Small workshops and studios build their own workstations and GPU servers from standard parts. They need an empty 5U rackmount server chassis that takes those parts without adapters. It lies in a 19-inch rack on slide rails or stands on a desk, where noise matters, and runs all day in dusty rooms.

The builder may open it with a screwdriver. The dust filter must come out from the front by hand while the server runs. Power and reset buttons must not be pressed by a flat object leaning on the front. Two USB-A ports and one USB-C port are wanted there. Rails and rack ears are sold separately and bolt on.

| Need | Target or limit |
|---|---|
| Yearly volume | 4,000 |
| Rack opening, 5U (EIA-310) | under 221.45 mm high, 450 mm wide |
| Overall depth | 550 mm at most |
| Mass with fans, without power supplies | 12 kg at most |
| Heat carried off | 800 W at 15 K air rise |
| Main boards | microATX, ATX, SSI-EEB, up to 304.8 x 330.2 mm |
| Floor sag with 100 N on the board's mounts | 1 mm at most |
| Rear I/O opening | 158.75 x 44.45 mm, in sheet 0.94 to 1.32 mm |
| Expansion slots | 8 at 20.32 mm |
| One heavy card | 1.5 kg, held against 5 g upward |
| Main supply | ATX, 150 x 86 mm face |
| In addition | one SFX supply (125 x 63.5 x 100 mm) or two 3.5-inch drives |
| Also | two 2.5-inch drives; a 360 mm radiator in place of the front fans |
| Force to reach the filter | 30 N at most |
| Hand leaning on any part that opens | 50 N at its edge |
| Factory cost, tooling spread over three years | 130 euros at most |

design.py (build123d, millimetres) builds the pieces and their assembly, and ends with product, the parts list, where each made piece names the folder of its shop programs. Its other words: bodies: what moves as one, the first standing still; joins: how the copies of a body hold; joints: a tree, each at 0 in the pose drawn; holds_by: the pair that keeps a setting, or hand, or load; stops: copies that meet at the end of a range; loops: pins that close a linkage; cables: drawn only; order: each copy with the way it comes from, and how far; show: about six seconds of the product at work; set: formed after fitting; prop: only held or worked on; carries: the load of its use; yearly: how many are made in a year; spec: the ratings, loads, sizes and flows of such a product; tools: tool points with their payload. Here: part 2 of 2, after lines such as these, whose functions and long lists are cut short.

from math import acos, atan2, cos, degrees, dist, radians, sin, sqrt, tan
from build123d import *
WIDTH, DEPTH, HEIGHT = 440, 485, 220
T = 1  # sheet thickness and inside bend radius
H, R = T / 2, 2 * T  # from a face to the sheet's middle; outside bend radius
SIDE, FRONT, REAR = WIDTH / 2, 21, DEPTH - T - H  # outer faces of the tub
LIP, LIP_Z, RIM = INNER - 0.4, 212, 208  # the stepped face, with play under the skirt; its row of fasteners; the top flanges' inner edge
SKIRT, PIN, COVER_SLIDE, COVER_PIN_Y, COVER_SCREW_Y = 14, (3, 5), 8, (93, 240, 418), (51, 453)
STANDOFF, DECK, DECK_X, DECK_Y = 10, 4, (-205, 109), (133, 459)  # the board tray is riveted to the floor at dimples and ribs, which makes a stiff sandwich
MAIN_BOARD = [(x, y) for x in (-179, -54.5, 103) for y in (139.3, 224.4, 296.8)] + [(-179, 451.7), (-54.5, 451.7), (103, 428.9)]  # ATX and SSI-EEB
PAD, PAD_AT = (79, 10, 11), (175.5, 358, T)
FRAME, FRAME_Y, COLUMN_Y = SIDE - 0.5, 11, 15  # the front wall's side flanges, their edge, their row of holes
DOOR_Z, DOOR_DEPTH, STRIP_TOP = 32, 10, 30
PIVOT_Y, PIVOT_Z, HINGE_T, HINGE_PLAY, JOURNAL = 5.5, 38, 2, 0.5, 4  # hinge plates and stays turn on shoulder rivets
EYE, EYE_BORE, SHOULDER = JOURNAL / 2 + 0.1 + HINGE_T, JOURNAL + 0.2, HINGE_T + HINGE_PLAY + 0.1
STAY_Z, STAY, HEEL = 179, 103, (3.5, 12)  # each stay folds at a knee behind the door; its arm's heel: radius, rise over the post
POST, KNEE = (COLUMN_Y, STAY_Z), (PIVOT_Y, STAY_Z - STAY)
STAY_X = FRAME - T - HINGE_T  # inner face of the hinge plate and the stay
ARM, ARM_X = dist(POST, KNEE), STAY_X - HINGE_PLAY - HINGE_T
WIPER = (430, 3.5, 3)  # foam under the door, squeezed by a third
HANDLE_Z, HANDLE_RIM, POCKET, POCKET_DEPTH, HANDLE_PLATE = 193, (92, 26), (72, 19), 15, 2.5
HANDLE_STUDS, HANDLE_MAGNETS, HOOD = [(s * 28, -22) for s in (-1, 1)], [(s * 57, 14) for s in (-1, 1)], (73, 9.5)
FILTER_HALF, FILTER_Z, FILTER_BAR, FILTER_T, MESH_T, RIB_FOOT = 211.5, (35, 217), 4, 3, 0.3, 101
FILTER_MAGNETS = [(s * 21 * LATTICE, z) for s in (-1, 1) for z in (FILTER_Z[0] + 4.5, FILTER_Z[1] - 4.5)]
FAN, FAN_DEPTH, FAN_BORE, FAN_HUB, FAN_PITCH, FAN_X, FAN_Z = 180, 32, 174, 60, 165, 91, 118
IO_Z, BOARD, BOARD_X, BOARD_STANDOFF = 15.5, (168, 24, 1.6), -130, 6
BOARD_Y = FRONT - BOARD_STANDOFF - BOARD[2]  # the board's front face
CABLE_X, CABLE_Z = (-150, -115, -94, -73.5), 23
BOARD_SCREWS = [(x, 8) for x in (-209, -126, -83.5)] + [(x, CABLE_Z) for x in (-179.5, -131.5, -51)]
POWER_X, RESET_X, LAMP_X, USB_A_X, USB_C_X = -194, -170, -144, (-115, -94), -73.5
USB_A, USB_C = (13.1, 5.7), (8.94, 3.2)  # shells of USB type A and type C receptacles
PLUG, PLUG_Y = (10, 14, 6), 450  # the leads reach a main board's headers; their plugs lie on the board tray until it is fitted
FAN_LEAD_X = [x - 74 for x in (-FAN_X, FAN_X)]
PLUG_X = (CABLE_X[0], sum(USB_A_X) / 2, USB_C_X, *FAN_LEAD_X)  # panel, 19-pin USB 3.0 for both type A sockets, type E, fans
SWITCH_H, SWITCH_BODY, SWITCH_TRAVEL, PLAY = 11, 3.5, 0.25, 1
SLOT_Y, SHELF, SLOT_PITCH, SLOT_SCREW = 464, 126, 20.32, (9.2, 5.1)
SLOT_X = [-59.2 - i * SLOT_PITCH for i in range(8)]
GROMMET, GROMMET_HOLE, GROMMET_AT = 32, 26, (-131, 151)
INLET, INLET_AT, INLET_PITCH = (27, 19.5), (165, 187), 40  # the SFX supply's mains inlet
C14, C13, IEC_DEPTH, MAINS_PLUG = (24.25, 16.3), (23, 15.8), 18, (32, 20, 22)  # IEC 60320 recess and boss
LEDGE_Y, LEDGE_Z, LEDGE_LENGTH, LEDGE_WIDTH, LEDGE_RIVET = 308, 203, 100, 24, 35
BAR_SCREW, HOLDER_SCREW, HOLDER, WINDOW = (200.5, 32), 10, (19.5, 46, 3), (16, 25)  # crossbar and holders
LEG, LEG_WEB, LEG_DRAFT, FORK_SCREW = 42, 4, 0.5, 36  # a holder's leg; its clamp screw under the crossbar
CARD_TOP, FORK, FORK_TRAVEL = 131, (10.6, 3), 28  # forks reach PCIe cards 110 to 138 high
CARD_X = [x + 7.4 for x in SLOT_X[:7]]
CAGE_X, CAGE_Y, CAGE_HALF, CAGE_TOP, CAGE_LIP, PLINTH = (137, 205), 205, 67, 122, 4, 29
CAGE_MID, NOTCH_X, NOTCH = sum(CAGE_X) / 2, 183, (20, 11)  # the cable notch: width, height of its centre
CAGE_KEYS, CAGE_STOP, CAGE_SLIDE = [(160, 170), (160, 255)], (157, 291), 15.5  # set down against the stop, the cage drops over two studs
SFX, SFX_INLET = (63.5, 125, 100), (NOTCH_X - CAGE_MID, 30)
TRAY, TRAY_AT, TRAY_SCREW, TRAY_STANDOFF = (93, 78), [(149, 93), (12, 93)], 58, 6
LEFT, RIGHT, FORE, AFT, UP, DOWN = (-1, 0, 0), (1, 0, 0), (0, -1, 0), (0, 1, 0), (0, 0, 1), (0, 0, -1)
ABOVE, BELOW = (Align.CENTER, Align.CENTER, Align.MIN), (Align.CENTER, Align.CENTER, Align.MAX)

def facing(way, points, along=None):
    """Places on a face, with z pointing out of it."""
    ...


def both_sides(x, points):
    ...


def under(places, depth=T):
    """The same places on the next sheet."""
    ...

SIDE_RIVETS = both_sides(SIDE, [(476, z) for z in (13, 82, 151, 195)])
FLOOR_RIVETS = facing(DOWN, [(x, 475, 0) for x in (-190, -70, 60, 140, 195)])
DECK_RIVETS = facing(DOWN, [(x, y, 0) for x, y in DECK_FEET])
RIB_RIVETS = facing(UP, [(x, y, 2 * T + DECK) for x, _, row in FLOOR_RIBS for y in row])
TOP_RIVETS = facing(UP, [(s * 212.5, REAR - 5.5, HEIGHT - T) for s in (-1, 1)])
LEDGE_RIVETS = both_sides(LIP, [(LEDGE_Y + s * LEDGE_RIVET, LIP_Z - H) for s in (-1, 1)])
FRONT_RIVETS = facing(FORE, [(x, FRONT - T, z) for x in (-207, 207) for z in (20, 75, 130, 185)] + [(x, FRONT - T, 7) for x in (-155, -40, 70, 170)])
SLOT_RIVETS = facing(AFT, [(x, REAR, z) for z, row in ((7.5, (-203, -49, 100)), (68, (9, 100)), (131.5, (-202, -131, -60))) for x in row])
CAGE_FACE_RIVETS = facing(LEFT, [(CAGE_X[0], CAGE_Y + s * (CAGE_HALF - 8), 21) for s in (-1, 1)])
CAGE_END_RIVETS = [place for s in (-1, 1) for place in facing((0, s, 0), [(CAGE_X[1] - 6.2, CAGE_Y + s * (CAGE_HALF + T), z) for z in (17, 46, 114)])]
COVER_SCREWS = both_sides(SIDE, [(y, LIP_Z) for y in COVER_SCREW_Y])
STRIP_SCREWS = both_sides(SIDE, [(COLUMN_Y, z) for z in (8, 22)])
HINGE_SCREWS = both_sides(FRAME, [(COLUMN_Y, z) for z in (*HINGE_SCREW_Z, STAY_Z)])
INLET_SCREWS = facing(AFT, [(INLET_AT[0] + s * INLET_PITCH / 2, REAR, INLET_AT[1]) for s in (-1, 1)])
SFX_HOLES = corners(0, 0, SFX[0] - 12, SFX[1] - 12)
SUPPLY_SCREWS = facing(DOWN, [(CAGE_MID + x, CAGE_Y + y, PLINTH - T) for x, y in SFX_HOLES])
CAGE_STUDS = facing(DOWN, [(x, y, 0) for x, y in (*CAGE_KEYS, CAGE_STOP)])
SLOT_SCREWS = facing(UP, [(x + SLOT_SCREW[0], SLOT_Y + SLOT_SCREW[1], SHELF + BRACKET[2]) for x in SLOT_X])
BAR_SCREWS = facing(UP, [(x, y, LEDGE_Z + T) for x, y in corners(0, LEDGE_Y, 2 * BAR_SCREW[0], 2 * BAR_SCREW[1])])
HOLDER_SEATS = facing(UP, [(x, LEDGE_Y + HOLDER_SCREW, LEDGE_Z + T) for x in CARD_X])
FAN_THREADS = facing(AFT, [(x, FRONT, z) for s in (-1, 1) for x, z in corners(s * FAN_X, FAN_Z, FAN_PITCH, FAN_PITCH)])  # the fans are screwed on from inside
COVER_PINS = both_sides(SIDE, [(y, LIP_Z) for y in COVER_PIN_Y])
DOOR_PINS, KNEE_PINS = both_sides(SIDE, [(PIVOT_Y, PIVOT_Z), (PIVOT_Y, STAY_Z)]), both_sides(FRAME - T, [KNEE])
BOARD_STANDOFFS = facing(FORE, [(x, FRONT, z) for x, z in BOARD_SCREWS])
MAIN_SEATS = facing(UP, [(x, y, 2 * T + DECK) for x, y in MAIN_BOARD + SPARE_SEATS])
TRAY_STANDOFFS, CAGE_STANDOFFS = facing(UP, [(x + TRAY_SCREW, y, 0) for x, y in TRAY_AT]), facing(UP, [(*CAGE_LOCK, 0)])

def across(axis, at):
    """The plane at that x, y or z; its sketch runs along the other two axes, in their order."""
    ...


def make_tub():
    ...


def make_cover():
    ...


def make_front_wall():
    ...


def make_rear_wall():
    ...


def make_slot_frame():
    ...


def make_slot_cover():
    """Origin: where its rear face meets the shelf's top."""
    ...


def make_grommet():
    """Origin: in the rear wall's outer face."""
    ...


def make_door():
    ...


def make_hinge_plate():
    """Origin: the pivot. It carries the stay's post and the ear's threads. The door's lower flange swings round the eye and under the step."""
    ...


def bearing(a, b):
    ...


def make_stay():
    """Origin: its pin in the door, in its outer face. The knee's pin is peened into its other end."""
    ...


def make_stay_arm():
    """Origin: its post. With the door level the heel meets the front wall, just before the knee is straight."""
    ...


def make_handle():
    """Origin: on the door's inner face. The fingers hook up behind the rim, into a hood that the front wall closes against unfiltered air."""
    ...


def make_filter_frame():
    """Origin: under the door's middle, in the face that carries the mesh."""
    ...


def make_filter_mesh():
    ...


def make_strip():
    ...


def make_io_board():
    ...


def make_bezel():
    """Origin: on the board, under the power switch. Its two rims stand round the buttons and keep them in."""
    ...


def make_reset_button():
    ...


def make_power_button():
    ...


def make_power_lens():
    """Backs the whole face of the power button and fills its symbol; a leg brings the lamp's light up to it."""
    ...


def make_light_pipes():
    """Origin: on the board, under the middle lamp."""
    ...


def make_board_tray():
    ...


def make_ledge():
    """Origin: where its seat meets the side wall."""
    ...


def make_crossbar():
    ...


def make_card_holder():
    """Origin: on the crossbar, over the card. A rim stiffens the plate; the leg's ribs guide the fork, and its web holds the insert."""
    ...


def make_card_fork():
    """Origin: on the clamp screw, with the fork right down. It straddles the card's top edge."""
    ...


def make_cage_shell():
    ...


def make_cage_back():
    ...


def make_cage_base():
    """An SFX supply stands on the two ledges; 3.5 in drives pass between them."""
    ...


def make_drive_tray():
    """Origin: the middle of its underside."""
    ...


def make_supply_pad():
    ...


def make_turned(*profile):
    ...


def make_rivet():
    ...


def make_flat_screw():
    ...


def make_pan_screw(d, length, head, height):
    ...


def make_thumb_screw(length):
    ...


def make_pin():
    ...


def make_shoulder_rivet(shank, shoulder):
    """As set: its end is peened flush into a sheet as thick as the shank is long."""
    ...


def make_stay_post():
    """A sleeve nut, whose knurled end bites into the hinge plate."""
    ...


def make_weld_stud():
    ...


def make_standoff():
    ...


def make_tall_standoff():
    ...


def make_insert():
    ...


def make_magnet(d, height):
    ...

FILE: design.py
def make_lock_nut():
    with BuildPart() as nut:
        with BuildSketch():
            RegularPolygon(2.75, 6, major_radius=False)
            Circle(1.5, mode=Mode.SUBTRACT)
        extrude(amount=2.4)
        add(make_turned((1.5, 2.4), (2.6, 2.4), (2.2, 4), (1.5, 4)))
    return nut.part

def make_wiper():
    with BuildPart() as wiper:
        Box(*WIPER, align=(Align.CENTER, Align.MIN, Align.MAX))
    return wiper.part


def make_edge_guard():
    """Origin: the centre of the notch, in the middle of the sheet."""
    r, leg = NOTCH[0] / 2, NOTCH[1] - T - R
    with BuildPart() as guard:
        for inner, outer, half, mode in ((r - 1, r + 2, 1.4, Mode.ADD), (r, r + 2, H - 0.05, Mode.SUBTRACT)):
            with BuildSketch():
                for radius, how in ((outer, Mode.ADD), (inner, Mode.SUBTRACT)):
                    with Locations((0, -leg)):
                        SlotCenterToCenter(2 * leg, 2 * radius, rotation=90, mode=how)
                split(bisect_by=Plane.XZ.offset(leg), keep=Keep.BOTTOM)
            extrude(amount=half, both=True, mode=mode)
    return guard.part


def make_fan_frame():
    """Origin: the middle of the inlet face; the air leaves toward +z, through spiral vanes."""
    with BuildPart() as frame:
        for z in (0, FAN_DEPTH - 4):
            with BuildSketch(Plane.XY.offset(z)):
                RectangleRounded(FAN, FAN, 7)
            extrude(amount=4)
        Cylinder(FAN / 2 - 1, FAN_DEPTH, align=ABOVE)
        Cylinder(FAN_BORE / 2, FAN_DEPTH, align=ABOVE, mode=Mode.SUBTRACT)
        with GridLocations(FAN_PITCH, FAN_PITCH, 2, 2):
            Cylinder(4, FAN_DEPTH, align=ABOVE)
            Cylinder(2.25, FAN_DEPTH, align=ABOVE, mode=Mode.SUBTRACT)
        with BuildSketch(Plane.XY.offset(FAN_DEPTH)):
            Circle(FAN_HUB / 2)
            with PolarLocations(0, 36):
                SlotArc(RadiusArc((FAN_HUB / 2 - 1, 0), (0.354 * FAN_BORE, 0.36 * FAN_BORE), -75), 1)
        extrude(amount=-5)
        with Locations((0, 0, 8)):
            Cylinder(4, FAN_DEPTH - 8, align=ABOVE)
    return frame.part


def make_fan_rotor():
    with BuildPart() as rotor:
        with Locations((0, 0, 13.5)):
            with PolarLocations(FAN_BORE / 4 + 11, 7):
                Box(FAN_BORE / 2 - 30, 40, 1.6, rotation=(30, 0, 0))
            Cylinder(FAN_HUB / 2 + 2, 23)
        with Locations((0, 0, 8)):
            Cylinder(4.1, FAN_DEPTH, align=ABOVE, mode=Mode.SUBTRACT)
    return rotor.part


def make_switch_body():
    with BuildPart() as body:
        Box(6, 6, SWITCH_BODY, align=ABOVE)
        with Locations((0, 0, 2.7 - SWITCH_TRAVEL)):
            Cylinder(1.8, 2, align=ABOVE, mode=Mode.SUBTRACT)
    return body.part


def make_switch_plunger():
    return make_turned((0, 2.7), (1.75, 2.7), (1.75, SWITCH_H), (0, SWITCH_H))


def make_usb_shell(size, radius):
    with BuildPart() as shell:
        with BuildSketch():
            RectangleRounded(*size, radius)
            RectangleRounded(size[0] - 0.6, size[1] - 0.6, radius - 0.3, mode=Mode.SUBTRACT)
        extrude(amount=BOARD_Y)
    return shell.part


def make_usb_tongue(size, radius, tongue, offset, depth):
    with BuildPart() as insert:
        with BuildSketch():
            RectangleRounded(size[0] - 0.6, size[1] - 0.6, radius - 0.3)
        extrude(amount=BOARD_Y - depth)
        with Locations((0, offset)):
            Box(*tongue, BOARD_Y - 0.6, align=ABOVE)
    return insert.part


def make_plug():
    with BuildPart() as plug:
        Box(*PLUG, align=ABOVE)
    return plug.part


def iec_boss(size):
    """Origin: the mouth of an IEC 60320 inlet. The room round its three pins, of which earth is the longest."""
    with BuildPart() as boss:
        with BuildSketch() as outline:
            Rectangle(*size)
            chamfer(outline.vertices().group_by(Axis.Y)[-1], 4.5)
        extrude(amount=-IEC_DEPTH)
        for x, y, length in ((-7, -2, 12), (7, -2, 12), (0, 2, 15)):
            with Locations((x, y, -IEC_DEPTH)):
                Box(2, 4, length, align=ABOVE, mode=Mode.SUBTRACT)
    return boss.part


def make_mains_inlet():
    """Origin: in the rear wall's outer face. It is moulded onto its lead, so that no terminal lies bare."""
    with BuildPart() as inlet:
        with BuildSketch():
            RectangleRounded(*INLET, 2)
        extrude(amount=-32)
        with BuildSketch(Plane.XY.offset(-T)):
            RectangleRounded(INLET_PITCH + 10, INLET[1] + 3, 5)
            with GridLocations(INLET_PITCH, 0, 2, 1):
                Circle(1.5, mode=Mode.SUBTRACT)
        extrude(amount=-4)
        add(iec_boss(C14), mode=Mode.SUBTRACT)
    return inlet.part


def make_mains_plug():
    with BuildPart() as plug:
        Box(*MAINS_PLUG, align=ABOVE)
        fillet(plug.edges().filter_by(Axis.X), 3)
        add(iec_boss(C13))
    return plug.part


def make_sfx_supply():
    with BuildPart() as supply:  # the user's
        Box(*SFX, align=ABOVE)
        with BuildSketch(across("x", -SFX[0] / 2)):
            with Locations((0, SFX[2] / 2)):
                for r in (44, 37, 30, 23):
                    Circle(r)
                    Circle(r - 5, mode=Mode.SUBTRACT)
                for angle in (0, 60, 120):
                    Rectangle(90, 2, rotation=angle, mode=Mode.SUBTRACT)
        extrude(amount=4, mode=Mode.SUBTRACT)
        with Locations((0, 0, SFX[2])), GridLocations(16, 22, 2, 4):
            Box(9, 18, 12, mode=Mode.SUBTRACT)
        with Locations(*SFX_HOLES):
            Cylinder(1.75, 7, align=ABOVE, mode=Mode.SUBTRACT)
        with Locations(*facing(DOWN, [(*SFX_INLET, 0)], AFT)):
            add(iec_boss(C14), mode=Mode.SUBTRACT)
    return supply.part


def on_board(x):
    return facing(FORE, [(x, BOARD_Y, IO_Z)])[0]


ON_HANDLE, ON_FILTER = facing(FORE, [(0, T, HANDLE_Z), (0, T + FILTER_T, 0)])
FANS = facing(AFT, [(x, FRONT, FAN_Z) for x in (-FAN_X, FAN_X)])
HOLDERS = (0, 1, 2, 4)
LEG_TAPER = FORK_SCREW * tan(radians(LEG_DRAFT))
FORKS = {n: Pos(CARD_X[i], LEDGE_Y + LEG_TAPER, LEDGE_Z + T - FORK_SCREW) * Rot(X=90 + LEG_DRAFT) for n, i in enumerate(HOLDERS, 1)}
LEAD_END_X = (PLUG_X[0], PLUG_X[1] - PLUG[0] / 4, PLUG_X[1] + PLUG[0] / 4, PLUG_X[2])
LEADS = [((x, FRONT - H, CABLE_Z), end, 4) for x, end in zip(CABLE_X, LEAD_END_X)] + [((x, FRONT + FAN_DEPTH, FAN_Z - FAN / 2 + 4), x, 3) for x in FAN_LEAD_X]  # start, x at the plug, diameter
ON_INLET, ON_SUPPLY = facing(AFT, [(INLET_AT[0], REAR, INLET_AT[1])])[0], facing(DOWN, [(NOTCH_X, CAGE_Y + SFX_INLET[1], PLINTH)], AFT)[0]

MAINS_LEAD = [((NOTCH_X, CAGE_Y + SFX_INLET[1] + MAINS_PLUG[0] / 2, NOTCH[1] + 1), AFT), ((NOTCH_X, 285, NOTCH[1] + 1), AFT), ((205, 325, 70), UP), ((205, 325, 140), UP),
              ((195, 375, INLET_AT[1]), AFT), ((INLET_AT[0], REAR - 32, INLET_AT[1]), AFT)]  # through the notch, up the wall, and over the ATX supply's place
BLACK_RIVETS = {"Side": SIDE_RIVETS, "Front": FRONT_RIVETS}
RIVETS = {"Floor": FLOOR_RIVETS, "Deck": DECK_RIVETS + RIB_RIVETS, "Top": TOP_RIVETS, "Ledge": LEDGE_RIVETS, "Slot": SLOT_RIVETS, "Cage": CAGE_FACE_RIVETS + CAGE_END_RIVETS}
FLAT_SCREWS = {"Cover": COVER_SCREWS, "Strip": STRIP_SCREWS, "Hinge": HINGE_SCREWS, "Inlet": INLET_SCREWS}
PAN_SCREWS = {"Slot": SLOT_SCREWS, "Bar": BAR_SCREWS, "Holder": under([HOLDER_SEATS[i] for i in HOLDERS], -HOLDER[2]),
              "Board": facing(FORE, [(x, BOARD_Y, z) for x, z in BOARD_SCREWS]), "Cage": under(CAGE_STANDOFFS, -TRAY_STANDOFF - T)}

if __name__ == "__main__":
    slot_cover, ledge, holder, tray, hinge = make_slot_cover(), make_ledge(), make_card_holder(), make_drive_tray(), make_hinge_plate()
    rivet, flat_screw, thumb_screw, pin = make_rivet(), make_flat_screw(), make_thumb_screw(6), make_pin()
    pan_screw, fan_screw, supply_screw = make_pan_screw(3, 6, 5.6, 2.4), make_pan_screw(4, 35, 8, 3.1), make_pan_screw(3.5, 6.35, 6.8, 2.5)
    fan_frame, fan_rotor, tall, short = make_fan_frame(), make_fan_rotor(), make_tall_standoff(), make_standoff()
    assembly = Compound(children=[
        make_tub(),  # Tub-1
        make_board_tray(),  # Board tray-1
        make_cover(),  # Cover-1
        make_front_wall(),  # Front wall-1
        make_rear_wall(),  # Rear wall-1
        make_slot_frame(),  # Slot frame-1
        *[Pos(x, SLOT_Y, SHELF) * slot_cover for x in SLOT_X],  # Slot cover
        facing(AFT, [(GROMMET_AT[0], REAR, GROMMET_AT[1])])[0] * make_grommet(),  # Grommet-1
        make_door(),  # Door-1
        *[Plane.YZ.location * Pos(PIVOT_Y, PIVOT_Z, x) * hinge for x in (T - FRAME, STAY_X)],  # Hinge plate
        *[facing((s, 0, 0), [(s * (FRAME - T), PIVOT_Y, STAY_Z)], DOWN)[0] * make_stay() for s in (-1, 1)],  # Stay
        *[Plane.YZ.location * Pos(*POST, x) * Rot(Z=bearing(POST, KNEE)) * make_stay_arm() for x in (-ARM_X - HINGE_T, ARM_X)],  # Stay arm
        *[place * make_shoulder_rivet(T, SHOULDER) for place in DOOR_PINS],  # Door pin
        *[place * make_shoulder_rivet(HINGE_T, SHOULDER) for place in KNEE_PINS],  # Knee pin
        *[place * make_stay_post() for place in both_sides(FRAME - T, [POST])],  # Stay post
        Pos(0, PIVOT_Y, DOOR_Z) * make_wiper(),  # Wiper-1
        ON_HANDLE * make_handle(),  # Handle-1
        *[ON_HANDLE * Pos(p) * Rot(X=180) * make_weld_stud() for p in HANDLE_STUDS],  # Weld stud
        *[ON_HANDLE * Pos(x, y, -HANDLE_PLATE) * Rot(X=180) * make_lock_nut() for x, y in HANDLE_STUDS],  # Lock nut
        *[ON_HANDLE * Pos(x, y, 2 * T - FRONT) * make_magnet(8, 3) for x, y in HANDLE_MAGNETS],  # Door magnet
        ON_FILTER * make_filter_frame(),  # Filter frame-1
        ON_FILTER * make_filter_mesh(),  # Filter mesh-1
        *[ON_FILTER * Pos(x, z, FILTER_T - 2) * make_magnet(6, 2) for x, z in FILTER_MAGNETS],  # Filter magnet
        make_strip(),  # Strip-1
        on_board(BOARD_X) * Pos(Z=-BOARD[2]) * make_io_board(),  # IO board-1
        on_board(POWER_X) * make_bezel(),  # Bezel-1
        on_board(POWER_X) * make_power_button(),  # Power button-1
        on_board(POWER_X) * make_power_lens(),  # Power lens-1
        on_board(RESET_X) * make_reset_button(),  # Reset button-1
        on_board(LAMP_X) * make_light_pipes(),  # Light pipes-1
        *[on_board(x) * make_switch_body() for x in (POWER_X, RESET_X)],  # Switch body
        *[on_board(x) * make_switch_plunger() for x in (POWER_X, RESET_X)],  # Switch plunger
        *[on_board(x) * make_usb_shell(USB_A, 0.6) for x in USB_A_X],  # USB-A socket
        *[on_board(x) * make_usb_tongue(USB_A, 0.6, (11, 1.8), 1.1, 9) for x in USB_A_X],  # USB-A tongue
        on_board(USB_C_X) * make_usb_shell(USB_C, 1.5),  # USB-C socket-1
        on_board(USB_C_X) * make_usb_tongue(USB_C, 1.5, (6.7, 0.7), 0, 6.2),  # USB-C tongue-1
        *[place * fan_frame for place in FANS],  # Fan frame
        *[place * fan_rotor for place in FANS],  # Fan rotor
        *[Pos(s * (LIP - T), LEDGE_Y, LEDGE_Z) * Rot(Z=90 - s * 90) * ledge for s in (-1, 1)],  # Ledge
        make_crossbar(),  # Crossbar-1
        *[Pos(CARD_X[i], LEDGE_Y, LEDGE_Z + T) * holder for i in HOLDERS],  # Card holder
        *[place * make_card_fork() for place in FORKS.values()],  # Card fork
        *[place * Pos(Z=FORK[1]) * make_thumb_screw(8) for place in FORKS.values()],  # Fork screw
        *[place * Pos(Z=2 * LEG_TAPER - LEG_WEB) * Rot(X=180) * make_insert() for place in FORKS.values()],  # Insert
        make_cage_shell(),  # Cage shell-1
        make_cage_back(),  # Cage back-1
        make_cage_base(),  # Cage base-1
        facing(FORE, [(NOTCH_X, CAGE_Y + CAGE_HALF - H, NOTCH[1])])[0] * make_edge_guard(),  # Edge guard-1
        Pos(CAGE_MID, CAGE_Y, PLINTH) * make_sfx_supply(),  # SFX supply-1
        *[place * supply_screw for place in SUPPLY_SCREWS],  # Supply screw
        *[place * make_shoulder_rivet(T, T + 0.2) for place in CAGE_STUDS],  # Cage stud
        ON_INLET * make_mains_inlet(),  # Mains inlet-1
        ON_SUPPLY * make_mains_plug(),  # Mains plug-1
        *[Pos(x, y, T) * tray for x, y in TRAY_AT],  # Drive tray
        Pos(PAD_AT) * make_supply_pad(),  # Supply pad-1
        *[Pos(x, PLUG_Y, 2 * T + DECK) * make_plug() for x in PLUG_X],  # Plug
        *[place * tall for place in MAIN_SEATS[:len(MAIN_BOARD)]],  # Tall standoff
        *[place * short for place in BOARD_STANDOFFS + TRAY_STANDOFFS + CAGE_STANDOFFS],  # Short standoff
        *[place * rivet for row in RIVETS.values() for place in row],  # Rivet
        *[place * rivet for row in BLACK_RIVETS.values() for place in row],  # Black rivet
        *[place * flat_screw for row in FLAT_SCREWS.values() for place in row],  # Flat screw
        *[place * pan_screw for row in PAN_SCREWS.values() for place in row],  # Pan screw
        *[place * pin for place in COVER_PINS],  # Pin
        *[place * fan_screw for place in under(FAN_THREADS, -FAN_DEPTH)],  # Fan screw
        *[place * thumb_screw for place in under(TRAY_STANDOFFS, -TRAY_STANDOFF - T)],  # Thumb screw
    ])


def copies(piece, first, last=None):
    """The names of copies first to last, or of the first so many."""
    return [f"{piece}-{n}" for n in (range(first, last + 1) if last else range(1, first + 1))]


def fit(piece, table, row):
    """The steps that put in one row of fasteners, each from the side of its head."""
    places, ways = [(name, place) for name in table for place in table[name]], {}
    for copy, (name, place) in zip(copies(piece, len(places)), places):
        if name == row:
            ways.setdefault(tuple(round(v) for v in Plane(place).z_dir), []).append(copy)
    return [put(names, way, 12) for way, names in ways.items()]


def put(names, way=None, travel=30):
    step = {"put": names if isinstance(names, list) else [names]}
    return step | {"from": way, "travel": travel} if way else step


def made(folder, material, finish, **more):
    return {"folder": folder, "material": material, "finish": finish, **more}


def thread(d, pitch, start, end, male=True, at=(0, 0)):
    """It runs along z, from start to end."""
    return {"male": male, "d": d, "pitch": pitch, "from": [*at, start], "to": [*at, end]}


def bought(name, material, finish, grams, *threads):
    return {"bought": name, "material": material, "finish": finish, "grams": grams, "threads": list(threads)}


GALVANISED, BLACK, BRIGHT, PLASTIC = "galvanised steel DX51D", "#404042 paint", "zinc steel", "#38383a plastic"
UNC_6 = (3.5, 0.79)  # 6-32
RIVET_UNIT = "steel blind rivet 3.2 x 6, countersunk, grip 1 to 3"
FAN_UNIT = "axial fan 180 x 180 x 32, 12 V 6 W, PWM, 140 CFM 45 Pa"
SWITCH_UNIT = "tactile switch 6 x 6 x 11, surface mount, 3.5 N"
USB_A_UNIT, USB_C_UNIT = "USB 3.0 type A receptacle, vertical", "USB type C receptacle, 24 pins, vertical"
SOCKETS = [("USB-A socket-1", "USB-A tongue-1"), ("USB-A socket-2", "USB-A tongue-2"), ("USB-C socket-1", "USB-C tongue-1")]
WALL_STANDOFFS, FLOOR_STANDOFFS = copies("Short standoff", len(BOARD_SCREWS)), copies("Short standoff", len(BOARD_SCREWS) + 1, len(BOARD_SCREWS) + 3)
SIDES = [(1, "left", -1), (2, "right", 1)]

product = {
    "name": "5U rackmount server chassis",
    "yearly": 4000,
    "pieces": {
        "Tub": made("tub", GALVANISED, BLACK, inside=BRIGHT),
        "Board tray": made("board_tray", GALVANISED, BRIGHT),
        "Cover": made("cover", GALVANISED, BLACK, inside=BRIGHT),
        "Front wall": made("front_wall", GALVANISED, BLACK),
        "Rear wall": made("rear_wall", GALVANISED, BRIGHT),
        "Slot frame": made("slot_frame", GALVANISED, BRIGHT),
        "Slot cover": made("slot_cover", GALVANISED, BRIGHT),
        "Grommet": made("grommet", "rubber EPDM", "black rubber"),
        "Door": made("door", "steel DC01", BLACK),
        "Hinge plate": made("hinge_plate", "steel DC01", BRIGHT),
        "Stay": made("stay", "steel DC01", BRIGHT),
        "Stay arm": made("stay_arm", "steel DC01", BRIGHT),
        "Handle": made("handle", "ABS", PLASTIC),
        "Filter frame": made("filter_frame", "ABS", PLASTIC),
        "Strip": made("strip", GALVANISED, BLACK),
        "IO board": made("io_board", "FR4", "green plastic"),
        "Bezel": made("bezel", "ABS", "black plastic"),
        "Power button": made("power_button", "ABS", PLASTIC),
        "Power lens": made("power_lens", "PC", "clear"),
        "Reset button": made("reset_button", "ABS", PLASTIC),
        "Light pipes": made("light_pipes", "PC", "clear"),
        "Ledge": made("ledge", GALVANISED, BRIGHT),
        "Crossbar": made("crossbar", GALVANISED, BRIGHT),
        "Card holder": made("card_holder", "ABS", "black plastic"),
        "Card fork": made("card_fork", "ABS", "black plastic"),
        "Cage shell": made("cage_shell", GALVANISED, BRIGHT),
        "Cage back": made("cage_back", GALVANISED, BRIGHT),
        "Cage base": made("cage_base", GALVANISED, BRIGHT),
        "Drive tray": made("drive_tray", "steel DC01", "black paint"),
        "Supply pad": made("supply_pad", "foam", "black rubber"),
        "Filter mesh": bought("dust filter mesh, perforated, 55% open, die-cut from the roll", "PVC", "black plastic", 14),
        "Wiper": bought("self-adhesive foam tape 3.5 x 3, cut from the roll", "foam", "black rubber", 0.5),
        "Edge guard": bought("edge trim for 1 mm sheet, cut from the roll", "rubber EPDM", "black rubber", 0.4),
        "Fan frame": bought(FAN_UNIT, "PBT-GF30", "black plastic", 200),
        "Fan rotor": bought(FAN_UNIT, "PBT-GF30", "dark grey plastic", 150),
        "Switch body": bought(SWITCH_UNIT, "PA6", "black plastic", 0.25),
        "Switch plunger": bought(SWITCH_UNIT, "acetal (POM)", "black plastic", 0.1),
        "USB-A socket": bought(USB_A_UNIT, "brass C260", "nickel", 1.2),
        "USB-A tongue": bought(USB_A_UNIT, "PBT-GF30", "black plastic", 0.6),
        "USB-C socket": bought(USB_C_UNIT, "brass C260", "nickel", 0.6),
        "USB-C tongue": bought(USB_C_UNIT, "PBT-GF30", "black plastic", 0.3),
        "SFX supply": bought("SFX power supply 125 x 63.5 x 100", "steel DC01", "black paint", 900, *[thread(*UNC_6, 0, 7, False, at) for at in SFX_HOLES]) | {"prop": True},
        "Mains inlet": bought("IEC C14 inlet 10 A with M3 nuts, moulded on a three-core extension lead", "PVC", "black plastic", 45,
                              *[thread(3, 0.5, -T, -T - 4, False, (s * INLET_PITCH / 2, 0)) for s in (-1, 1)]),
        "Mains plug": bought("IEC C13 angled plug 10 A, moulded on a three-core extension lead", "PVC", "black plastic", 40),
        "Plug": bought("plug for a main board header, on its lead", "PA6", "black plastic", 1),
        "Door magnet": {"bought": "MAGNET 8x3"},
        "Filter magnet": {"bought": "MAGNET 6x2", "finish": "black paint"},
        "Tall standoff": bought(f"male-female hexagon standoff M3 x {STANDOFF} + 4, 5.5 across flats", "brass C360", "nickel", 2, thread(3, 0.5, 0, -4), thread(3, 0.5, STANDOFF, STANDOFF - 6, False)),
        "Short standoff": {"bought": f"STANDOFF M3x{BOARD_STANDOFF}"},
        "Lock nut": {"bought": "ISO10511 M3"},
        "Insert": {"bought": "INSERT M3x3"},
        "Pan screw": {"bought": "ISO7045 M3x6"},
        "Rivet": bought(RIVET_UNIT, "cold-heading steel C10C", BRIGHT, 0.4) | {"set": True},
        "Black rivet": bought(RIVET_UNIT + ", black", "cold-heading steel C10C", "blackened steel", 0.4) | {"set": True},
        "Flat screw": bought("countersunk screw M3 x 5, undercut head 4.7, cross recess", "cold-heading steel C10C", "blackened steel", 0.3, thread(3, 0.5, -1, -5)),
        "Fan screw": {"bought": "ISO7045 M4x35", "finish": "blackened steel"},
        "Supply screw": bought("pan head screw 6-32 x 1/4, cross recess", "cold-heading steel C10C", BRIGHT, 0.9, thread(*UNC_6, 0, -6.35)) | {"prop": True},  # they come with the supply
        "Thumb screw": bought("knurled thumb screw M3 x 6, with collar, head 12 x 7.5", "free-cutting steel 11SMnPb30", "blackened steel", 3.5, thread(3, 0.5, 0, -6)),
        "Fork screw": bought("knurled thumb screw M3 x 8, with collar, head 12 x 7.5", "free-cutting steel 11SMnPb30", "blackened steel", 3.6, thread(3, 0.5, 0, -8)),
        "Weld stud": bought("weld stud M3 x 8, ISO 13918 PT, steel 4.8, copper plated", "mild steel S235", "copper plated steel", 0.43, thread(3, 0.5, 2, 8)),
        "Pin": bought("self-clinching pin 3 x 5, flush head", "cold-heading steel C10C", "blackened steel", 0.3),
        "Door pin": bought("shoulder rivet 4 x 2.6, shank 3 for 1 mm sheet, head 6.5, black zinc", "cold-heading steel C10C", "blackened steel", 0.5) | {"set": True},
        "Knee pin": bought("shoulder rivet 4 x 2.6, shank 3 for 2 mm sheet, head 6.5", "cold-heading steel C10C", BRIGHT, 0.6) | {"set": True},
        "Cage stud": bought("shoulder rivet 4 x 1.2, shank 3 for 1 mm sheet, head 6.5", "cold-heading steel C10C", BRIGHT, 0.4) | {"set": True},

        "Stay post": bought("sleeve nut M3, barrel 4 x 4.6 with knurled end, head 6.5", "free-cutting steel 11SMnPb30", BRIGHT, 0.4, thread(3, 0.5, 0, -5.4, False)),
    },
    "bodies": {
        "case": [],  # with the cover, trays and slot covers, which come off once unscrewed
        "door": ["Door-1", "Handle-1", "Filter frame-1", "Filter mesh-1", *copies("Filter magnet", 4), *copies("Door magnet", 2), *copies("Weld stud", 2), *copies("Lock nut", 2), *copies("Door pin", 4), "Wiper-1"],
        **{f"{side} stay": [f"Stay-{n}", f"Knee pin-{n}"] for n, side, _ in SIDES},
        **{f"{side} arm": [f"Stay arm-{n}"] for n, side, _ in SIDES},
        **{f"fork {n}": [f"Card fork-{n}"] for n in FORKS},
        "power": ["Power button-1", "Power lens-1", "Switch plunger-1"],
        "reset": ["Reset button-1", "Switch plunger-2"],
        "left rotor": ["Fan rotor-1"],
        "right rotor": ["Fan rotor-2"],
    },
    "joins": [
        *[[copy, "Tub-1", "press"] for copy in FLOOR_STANDOFFS],
        *[[copy, "Front wall-1", "press"] for copy in WALL_STANDOFFS],
        *[[copy, "Cover-1", "press"] for copy in copies("Pin", 6)],
        *[[copy, "Door-1", "stake"] for copy in copies("Door pin", 4)],
        *[[copy, "Tub-1", "stake"] for copy in copies("Cage stud", len(CAGE_STUDS))],
        *[[f"Knee pin-{n}", f"Stay-{n}", "stake"] for n in (1, 2)],
        *[[f"Stay post-{n}", f"Hinge plate-{n}", "press"] for n in (1, 2)],
        *[[f"Insert-{n}", f"Card holder-{n}", "press"] for n in FORKS],  # set hot
        *[[copy, "Door-1", "weld"] for copy in copies("Weld stud", 2)],
        *[[copy, "Handle-1", "glue"] for copy in copies("Door magnet", 2)],
        *[[copy, other, how] for copy in copies("Filter magnet", 4) for other, how in (("Filter frame-1", "glue"), ("Door-1", "magnet"))],
        *[[copy, "IO board-1", "solder"] for copy in copies("Switch body", 2) + [copy for unit in SOCKETS for copy in unit]],
        ["Filter frame-1", "Filter mesh-1", "glue"],
        ["Wiper-1", "Door-1", "glue"],
        ["Power lens-1", "Power button-1", "glue"],
        ["Bezel-1", "IO board-1", "glue"],  # each button is captive between its switch and the bezel
        ["Light pipes-1", "IO board-1", "glue"],
        ["Grommet-1", "Rear wall-1", "snap"],
        ["Edge guard-1", "Cage base-1", "press"],  # its lips grip the sheet
        ["Supply pad-1", "Tub-1", "glue"],
        *[[copy, "Board tray-1", "rests"] for copy in copies("Plug", len(PLUG_X))],
    ],
    "joints": [
        {"name": "door", "type": "hinge", "on": "case", "moves": "door", "at": [0, PIVOT_Y, PIVOT_Z], "axis": RIGHT, "range": [0, 90], "holds_by": ["Door magnet-1", "Front wall-1"]},  # shut, by both magnets; open, it hangs on both stays, whose metal pins also earth it
        *[{"name": f"{side} stay", "type": "hinge", "on": "door", "moves": f"{side} stay", "at": [s * STAY_X, PIVOT_Y, STAY_Z], "axis": RIGHT} for _, side, s in SIDES],
        *[{"name": f"{side} arm", "type": "hinge", "on": "case", "moves": f"{side} arm", "at": [s * ARM_X, *POST], "axis": RIGHT} for _, side, s in SIDES],
        *[{"name": f"fork {n}", "type": "slide", "on": "case", "moves": f"fork {n}", "at": tuple(place.position), "axis": tuple(Plane(place).y_dir), "range": [0, FORK_TRAVEL],
           "holds_by": [f"Card fork-{n}", f"Card holder-{n}"]} for n, place in FORKS.items()],
        *[{"name": name, "type": "slide", "on": "case", "moves": name, "at": [x, 0, IO_Z], "axis": AFT, "range": [0, SWITCH_TRAVEL]} for name, x in (("power", POWER_X), ("reset", RESET_X))],
        *[{"name": f"{side} fan", "type": "hinge", "on": "case", "moves": f"{side} rotor", "at": [x, FRONT, FAN_Z], "axis": FORE} for side, x in (("left", -FAN_X), ("right", FAN_X))],
    ],
    "loops": [{"between": [f"{side} stay", f"{side} arm"], "at": [s * (ARM_X + HINGE_T / 2), *KNEE], "axis": RIGHT} for _, side, s in SIDES],
    "stops": [
        {"joint": "door", "at": 0, "between": ["Door magnet-1", "Front wall-1"]},
        {"joint": "door", "at": 90, "between": ["Stay arm-1", "Front wall-1"]},
        *[{"joint": f"fork {n}", "at": at, "between": [f"Card fork-{n}", f"Fork screw-{n}"]} for n in FORKS for at in (0, FORK_TRAVEL)],
    ],
    # each lead is one cable of several wires
    "cables": [{"d": d, "finish": "black rubber", "through": [["case", start, AFT], ["case", (end, PLUG_Y - PLUG[1] / 2, 2 * T + DECK + PLUG[2] / 2), AFT]]} for start, end, d in LEADS]
              + [{"d": 6.8, "finish": "black rubber", "through": [["case", *point] for point in MAINS_LEAD]}],
    "order": [
        put("Tub-1"),
        put(FLOOR_STANDOFFS, DOWN), put(copies("Cage stud", len(CAGE_STUDS)), UP),
        put("Board tray-1", UP, 220), *fit("Rivet", RIVETS, "Deck"), put(copies("Tall standoff", len(MAIN_BOARD)), UP),
        put("Ledge-1", RIGHT), put("Ledge-2", LEFT), *fit("Rivet", RIVETS, "Ledge"),
        {"group": "rear", "steps": [put("Rear wall-1"), put("Slot frame-1", FORE), *fit("Rivet", RIVETS, "Slot"), put("Grommet-1", AFT)]},
        put("@rear", AFT), *fit("Black rivet", BLACK_RIVETS, "Side"), *fit("Rivet", RIVETS, "Floor"), *fit("Rivet", RIVETS, "Top"),
        put("Mains inlet-1", FORE), *fit("Flat screw", FLAT_SCREWS, "Inlet"),
        {"group": "front", "steps": [put("Front wall-1"), put(WALL_STANDOFFS, AFT)]},
        put("@front", FORE), *fit("Black rivet", BLACK_RIVETS, "Front"),
        *[{"put": [f"Fan frame-{n}", f"Fan rotor-{n}"], "path": [[0, 5, 0], [0, 0, 200]]} for n in (1, 2)],
        put(copies("Fan screw", len(FAN_THREADS)), AFT, 40),
        {"group": "controls", "steps": [put("IO board-1"), *[put([f"Switch body-{n}", f"Switch plunger-{n}"], FORE) for n in (1, 2)], *[put(list(unit), FORE) for unit in SOCKETS]]},
        put("@controls", FORE), *fit("Pan screw", PAN_SCREWS, "Board"),
        {"group": "button", "steps": [put("Power button-1"), put("Power lens-1", AFT)]},
        put("@button", FORE), put(["Reset button-1", "Light pipes-1"], FORE), put("Bezel-1", FORE),
        put("Strip-1", FORE), *fit("Flat screw", FLAT_SCREWS, "Strip"),
        {"put": copies("Drive tray", 2), "path": [[5.4, 0, 0], [0, 0, 20], [-20, 3, 0], [0, 0, 200]]},
        {"put": copies("Thumb screw", 2), "path": [[0, 0, 12], [-20, 0, 0], [0, 0, 220]]},
        {"group": "cage", "steps": [put("Cage base-1"), put("Edge guard-1", DOWN), put("Cage shell-1", LEFT, 80), put("Cage back-1", RIGHT), *fit("Rivet", RIVETS, "Cage"),
                                    put("SFX supply-1", UP, 100), put(copies("Supply screw", 4), DOWN, 40), put("Mains plug-1", DOWN, 50)]},
        {"put": ["@cage"], "path": [[0, CAGE_SLIDE, 0], [0, 0, 20], [-30, 0, 0], [0, 0, 200]]}, *fit("Pan screw", PAN_SCREWS, "Cage"),
        put(["Supply pad-1", *copies("Plug", len(PLUG_X))], UP),
        {"put": copies("Slot cover", len(SLOT_X)), "path": [[0, 0, 20], [0, -15, 0], [10, 0, 0], [0, 0, 200]]}, *fit("Pan screw", PAN_SCREWS, "Slot"),
        {"group": "holders", "steps": [put(copies("Card holder", len(HOLDERS))), put(copies("Insert", len(FORKS)), AFT)]},
        {"group": "bar", "steps": [put("Crossbar-1"), put("@holders", UP, 80), *fit("Pan screw", PAN_SCREWS, "Holder"), put(copies("Card fork", len(FORKS)), FORE), put(copies("Fork screw", len(FORKS)), FORE)]},
        put("@bar", UP, 100), *fit("Pan screw", PAN_SCREWS, "Bar"),
        {"group": "pull", "steps": [put("Handle-1"), put(copies("Door magnet", 2), AFT)]},
        *[{"group": f"{side} hinge", "steps": [put(f"Hinge plate-{n}"), put(f"Stay arm-{n}", (-s, 0, 0)), put(f"Stay post-{n}", (-s, 0, 0)), put(f"Stay-{n}", (s, 0, 0)), put(f"Knee pin-{n}", (-s, 0, 0))]}
          for n, side, s in SIDES],
        {"group": "filter", "steps": [put("Filter frame-1"), put("Filter mesh-1", AFT), put(copies("Filter magnet", 4), FORE)]},
        # the door's powder coat follows its studs, and comes before the rest
        {"group": "leaf", "steps": [put("Door-1"), put(copies("Weld stud", 2), AFT), put("@pull", AFT), put(copies("Lock nut", 2), AFT), put("Wiper-1", DOWN),
                                    put("@left hinge", RIGHT), put(copies("Door pin", 2), RIGHT), put("@right hinge", LEFT), put(copies("Door pin", 3, 4), LEFT), put("@filter", AFT)]},
        put("@leaf", FORE), *fit("Flat screw", FLAT_SCREWS, "Hinge"),
        {"group": "lid", "steps": [put("Cover-1"), *fit("Pin", {"Cover": COVER_PINS}, "Cover")]},
        {"put": ["@lid"], "path": [[0, COVER_SLIDE, 0], [0, 0, 30]]}, *fit("Flat screw", FLAT_SCREWS, "Cover"),
    ],
    "show": [
        {"move": {"power": SWITCH_TRAVEL}, "seconds": 0.3},
        {"move": {"power": 0}, "light": True, "seconds": 0.3},
        {"move": {"door": 90, "left fan": 540, "right fan": 540}, "seconds": 1.6},
        {"move": {"left fan": 1620, "right fan": 1620}, "seconds": 2.2, "steady": True},
        {"move": {"door": 0, "left fan": 2160, "right fan": 2160}, "seconds": 1.6},
    ],
    "carries": [{"on": copies("Tall standoff", len(MAIN_BOARD)), "newtons": 100}, {"on": ["Crossbar-1"], "newtons": 15}],
    "spec": {
        "size": [WIDTH, DEPTH, HEIGHT],
        "mates": [["Slot cover-1", "PCIe bracket"], ["Rear wall-1", "fan 120 seat"], ["Front wall-1", "fan 120 seat"], ["Mains inlet-1", "C14"]],
        "swap": {"pull": FORE, "grip": "Handle-1", "release": "door", "tools": False},  # this is the filter's change; the case leaves its rails with tools
        "air": {"in": FORE, "watts": 800, "rise": 15},
        "grams": 10000,
        "volts": 12,  # the fans'; the I/O board runs on 5
        "watts": 12,
    },
}
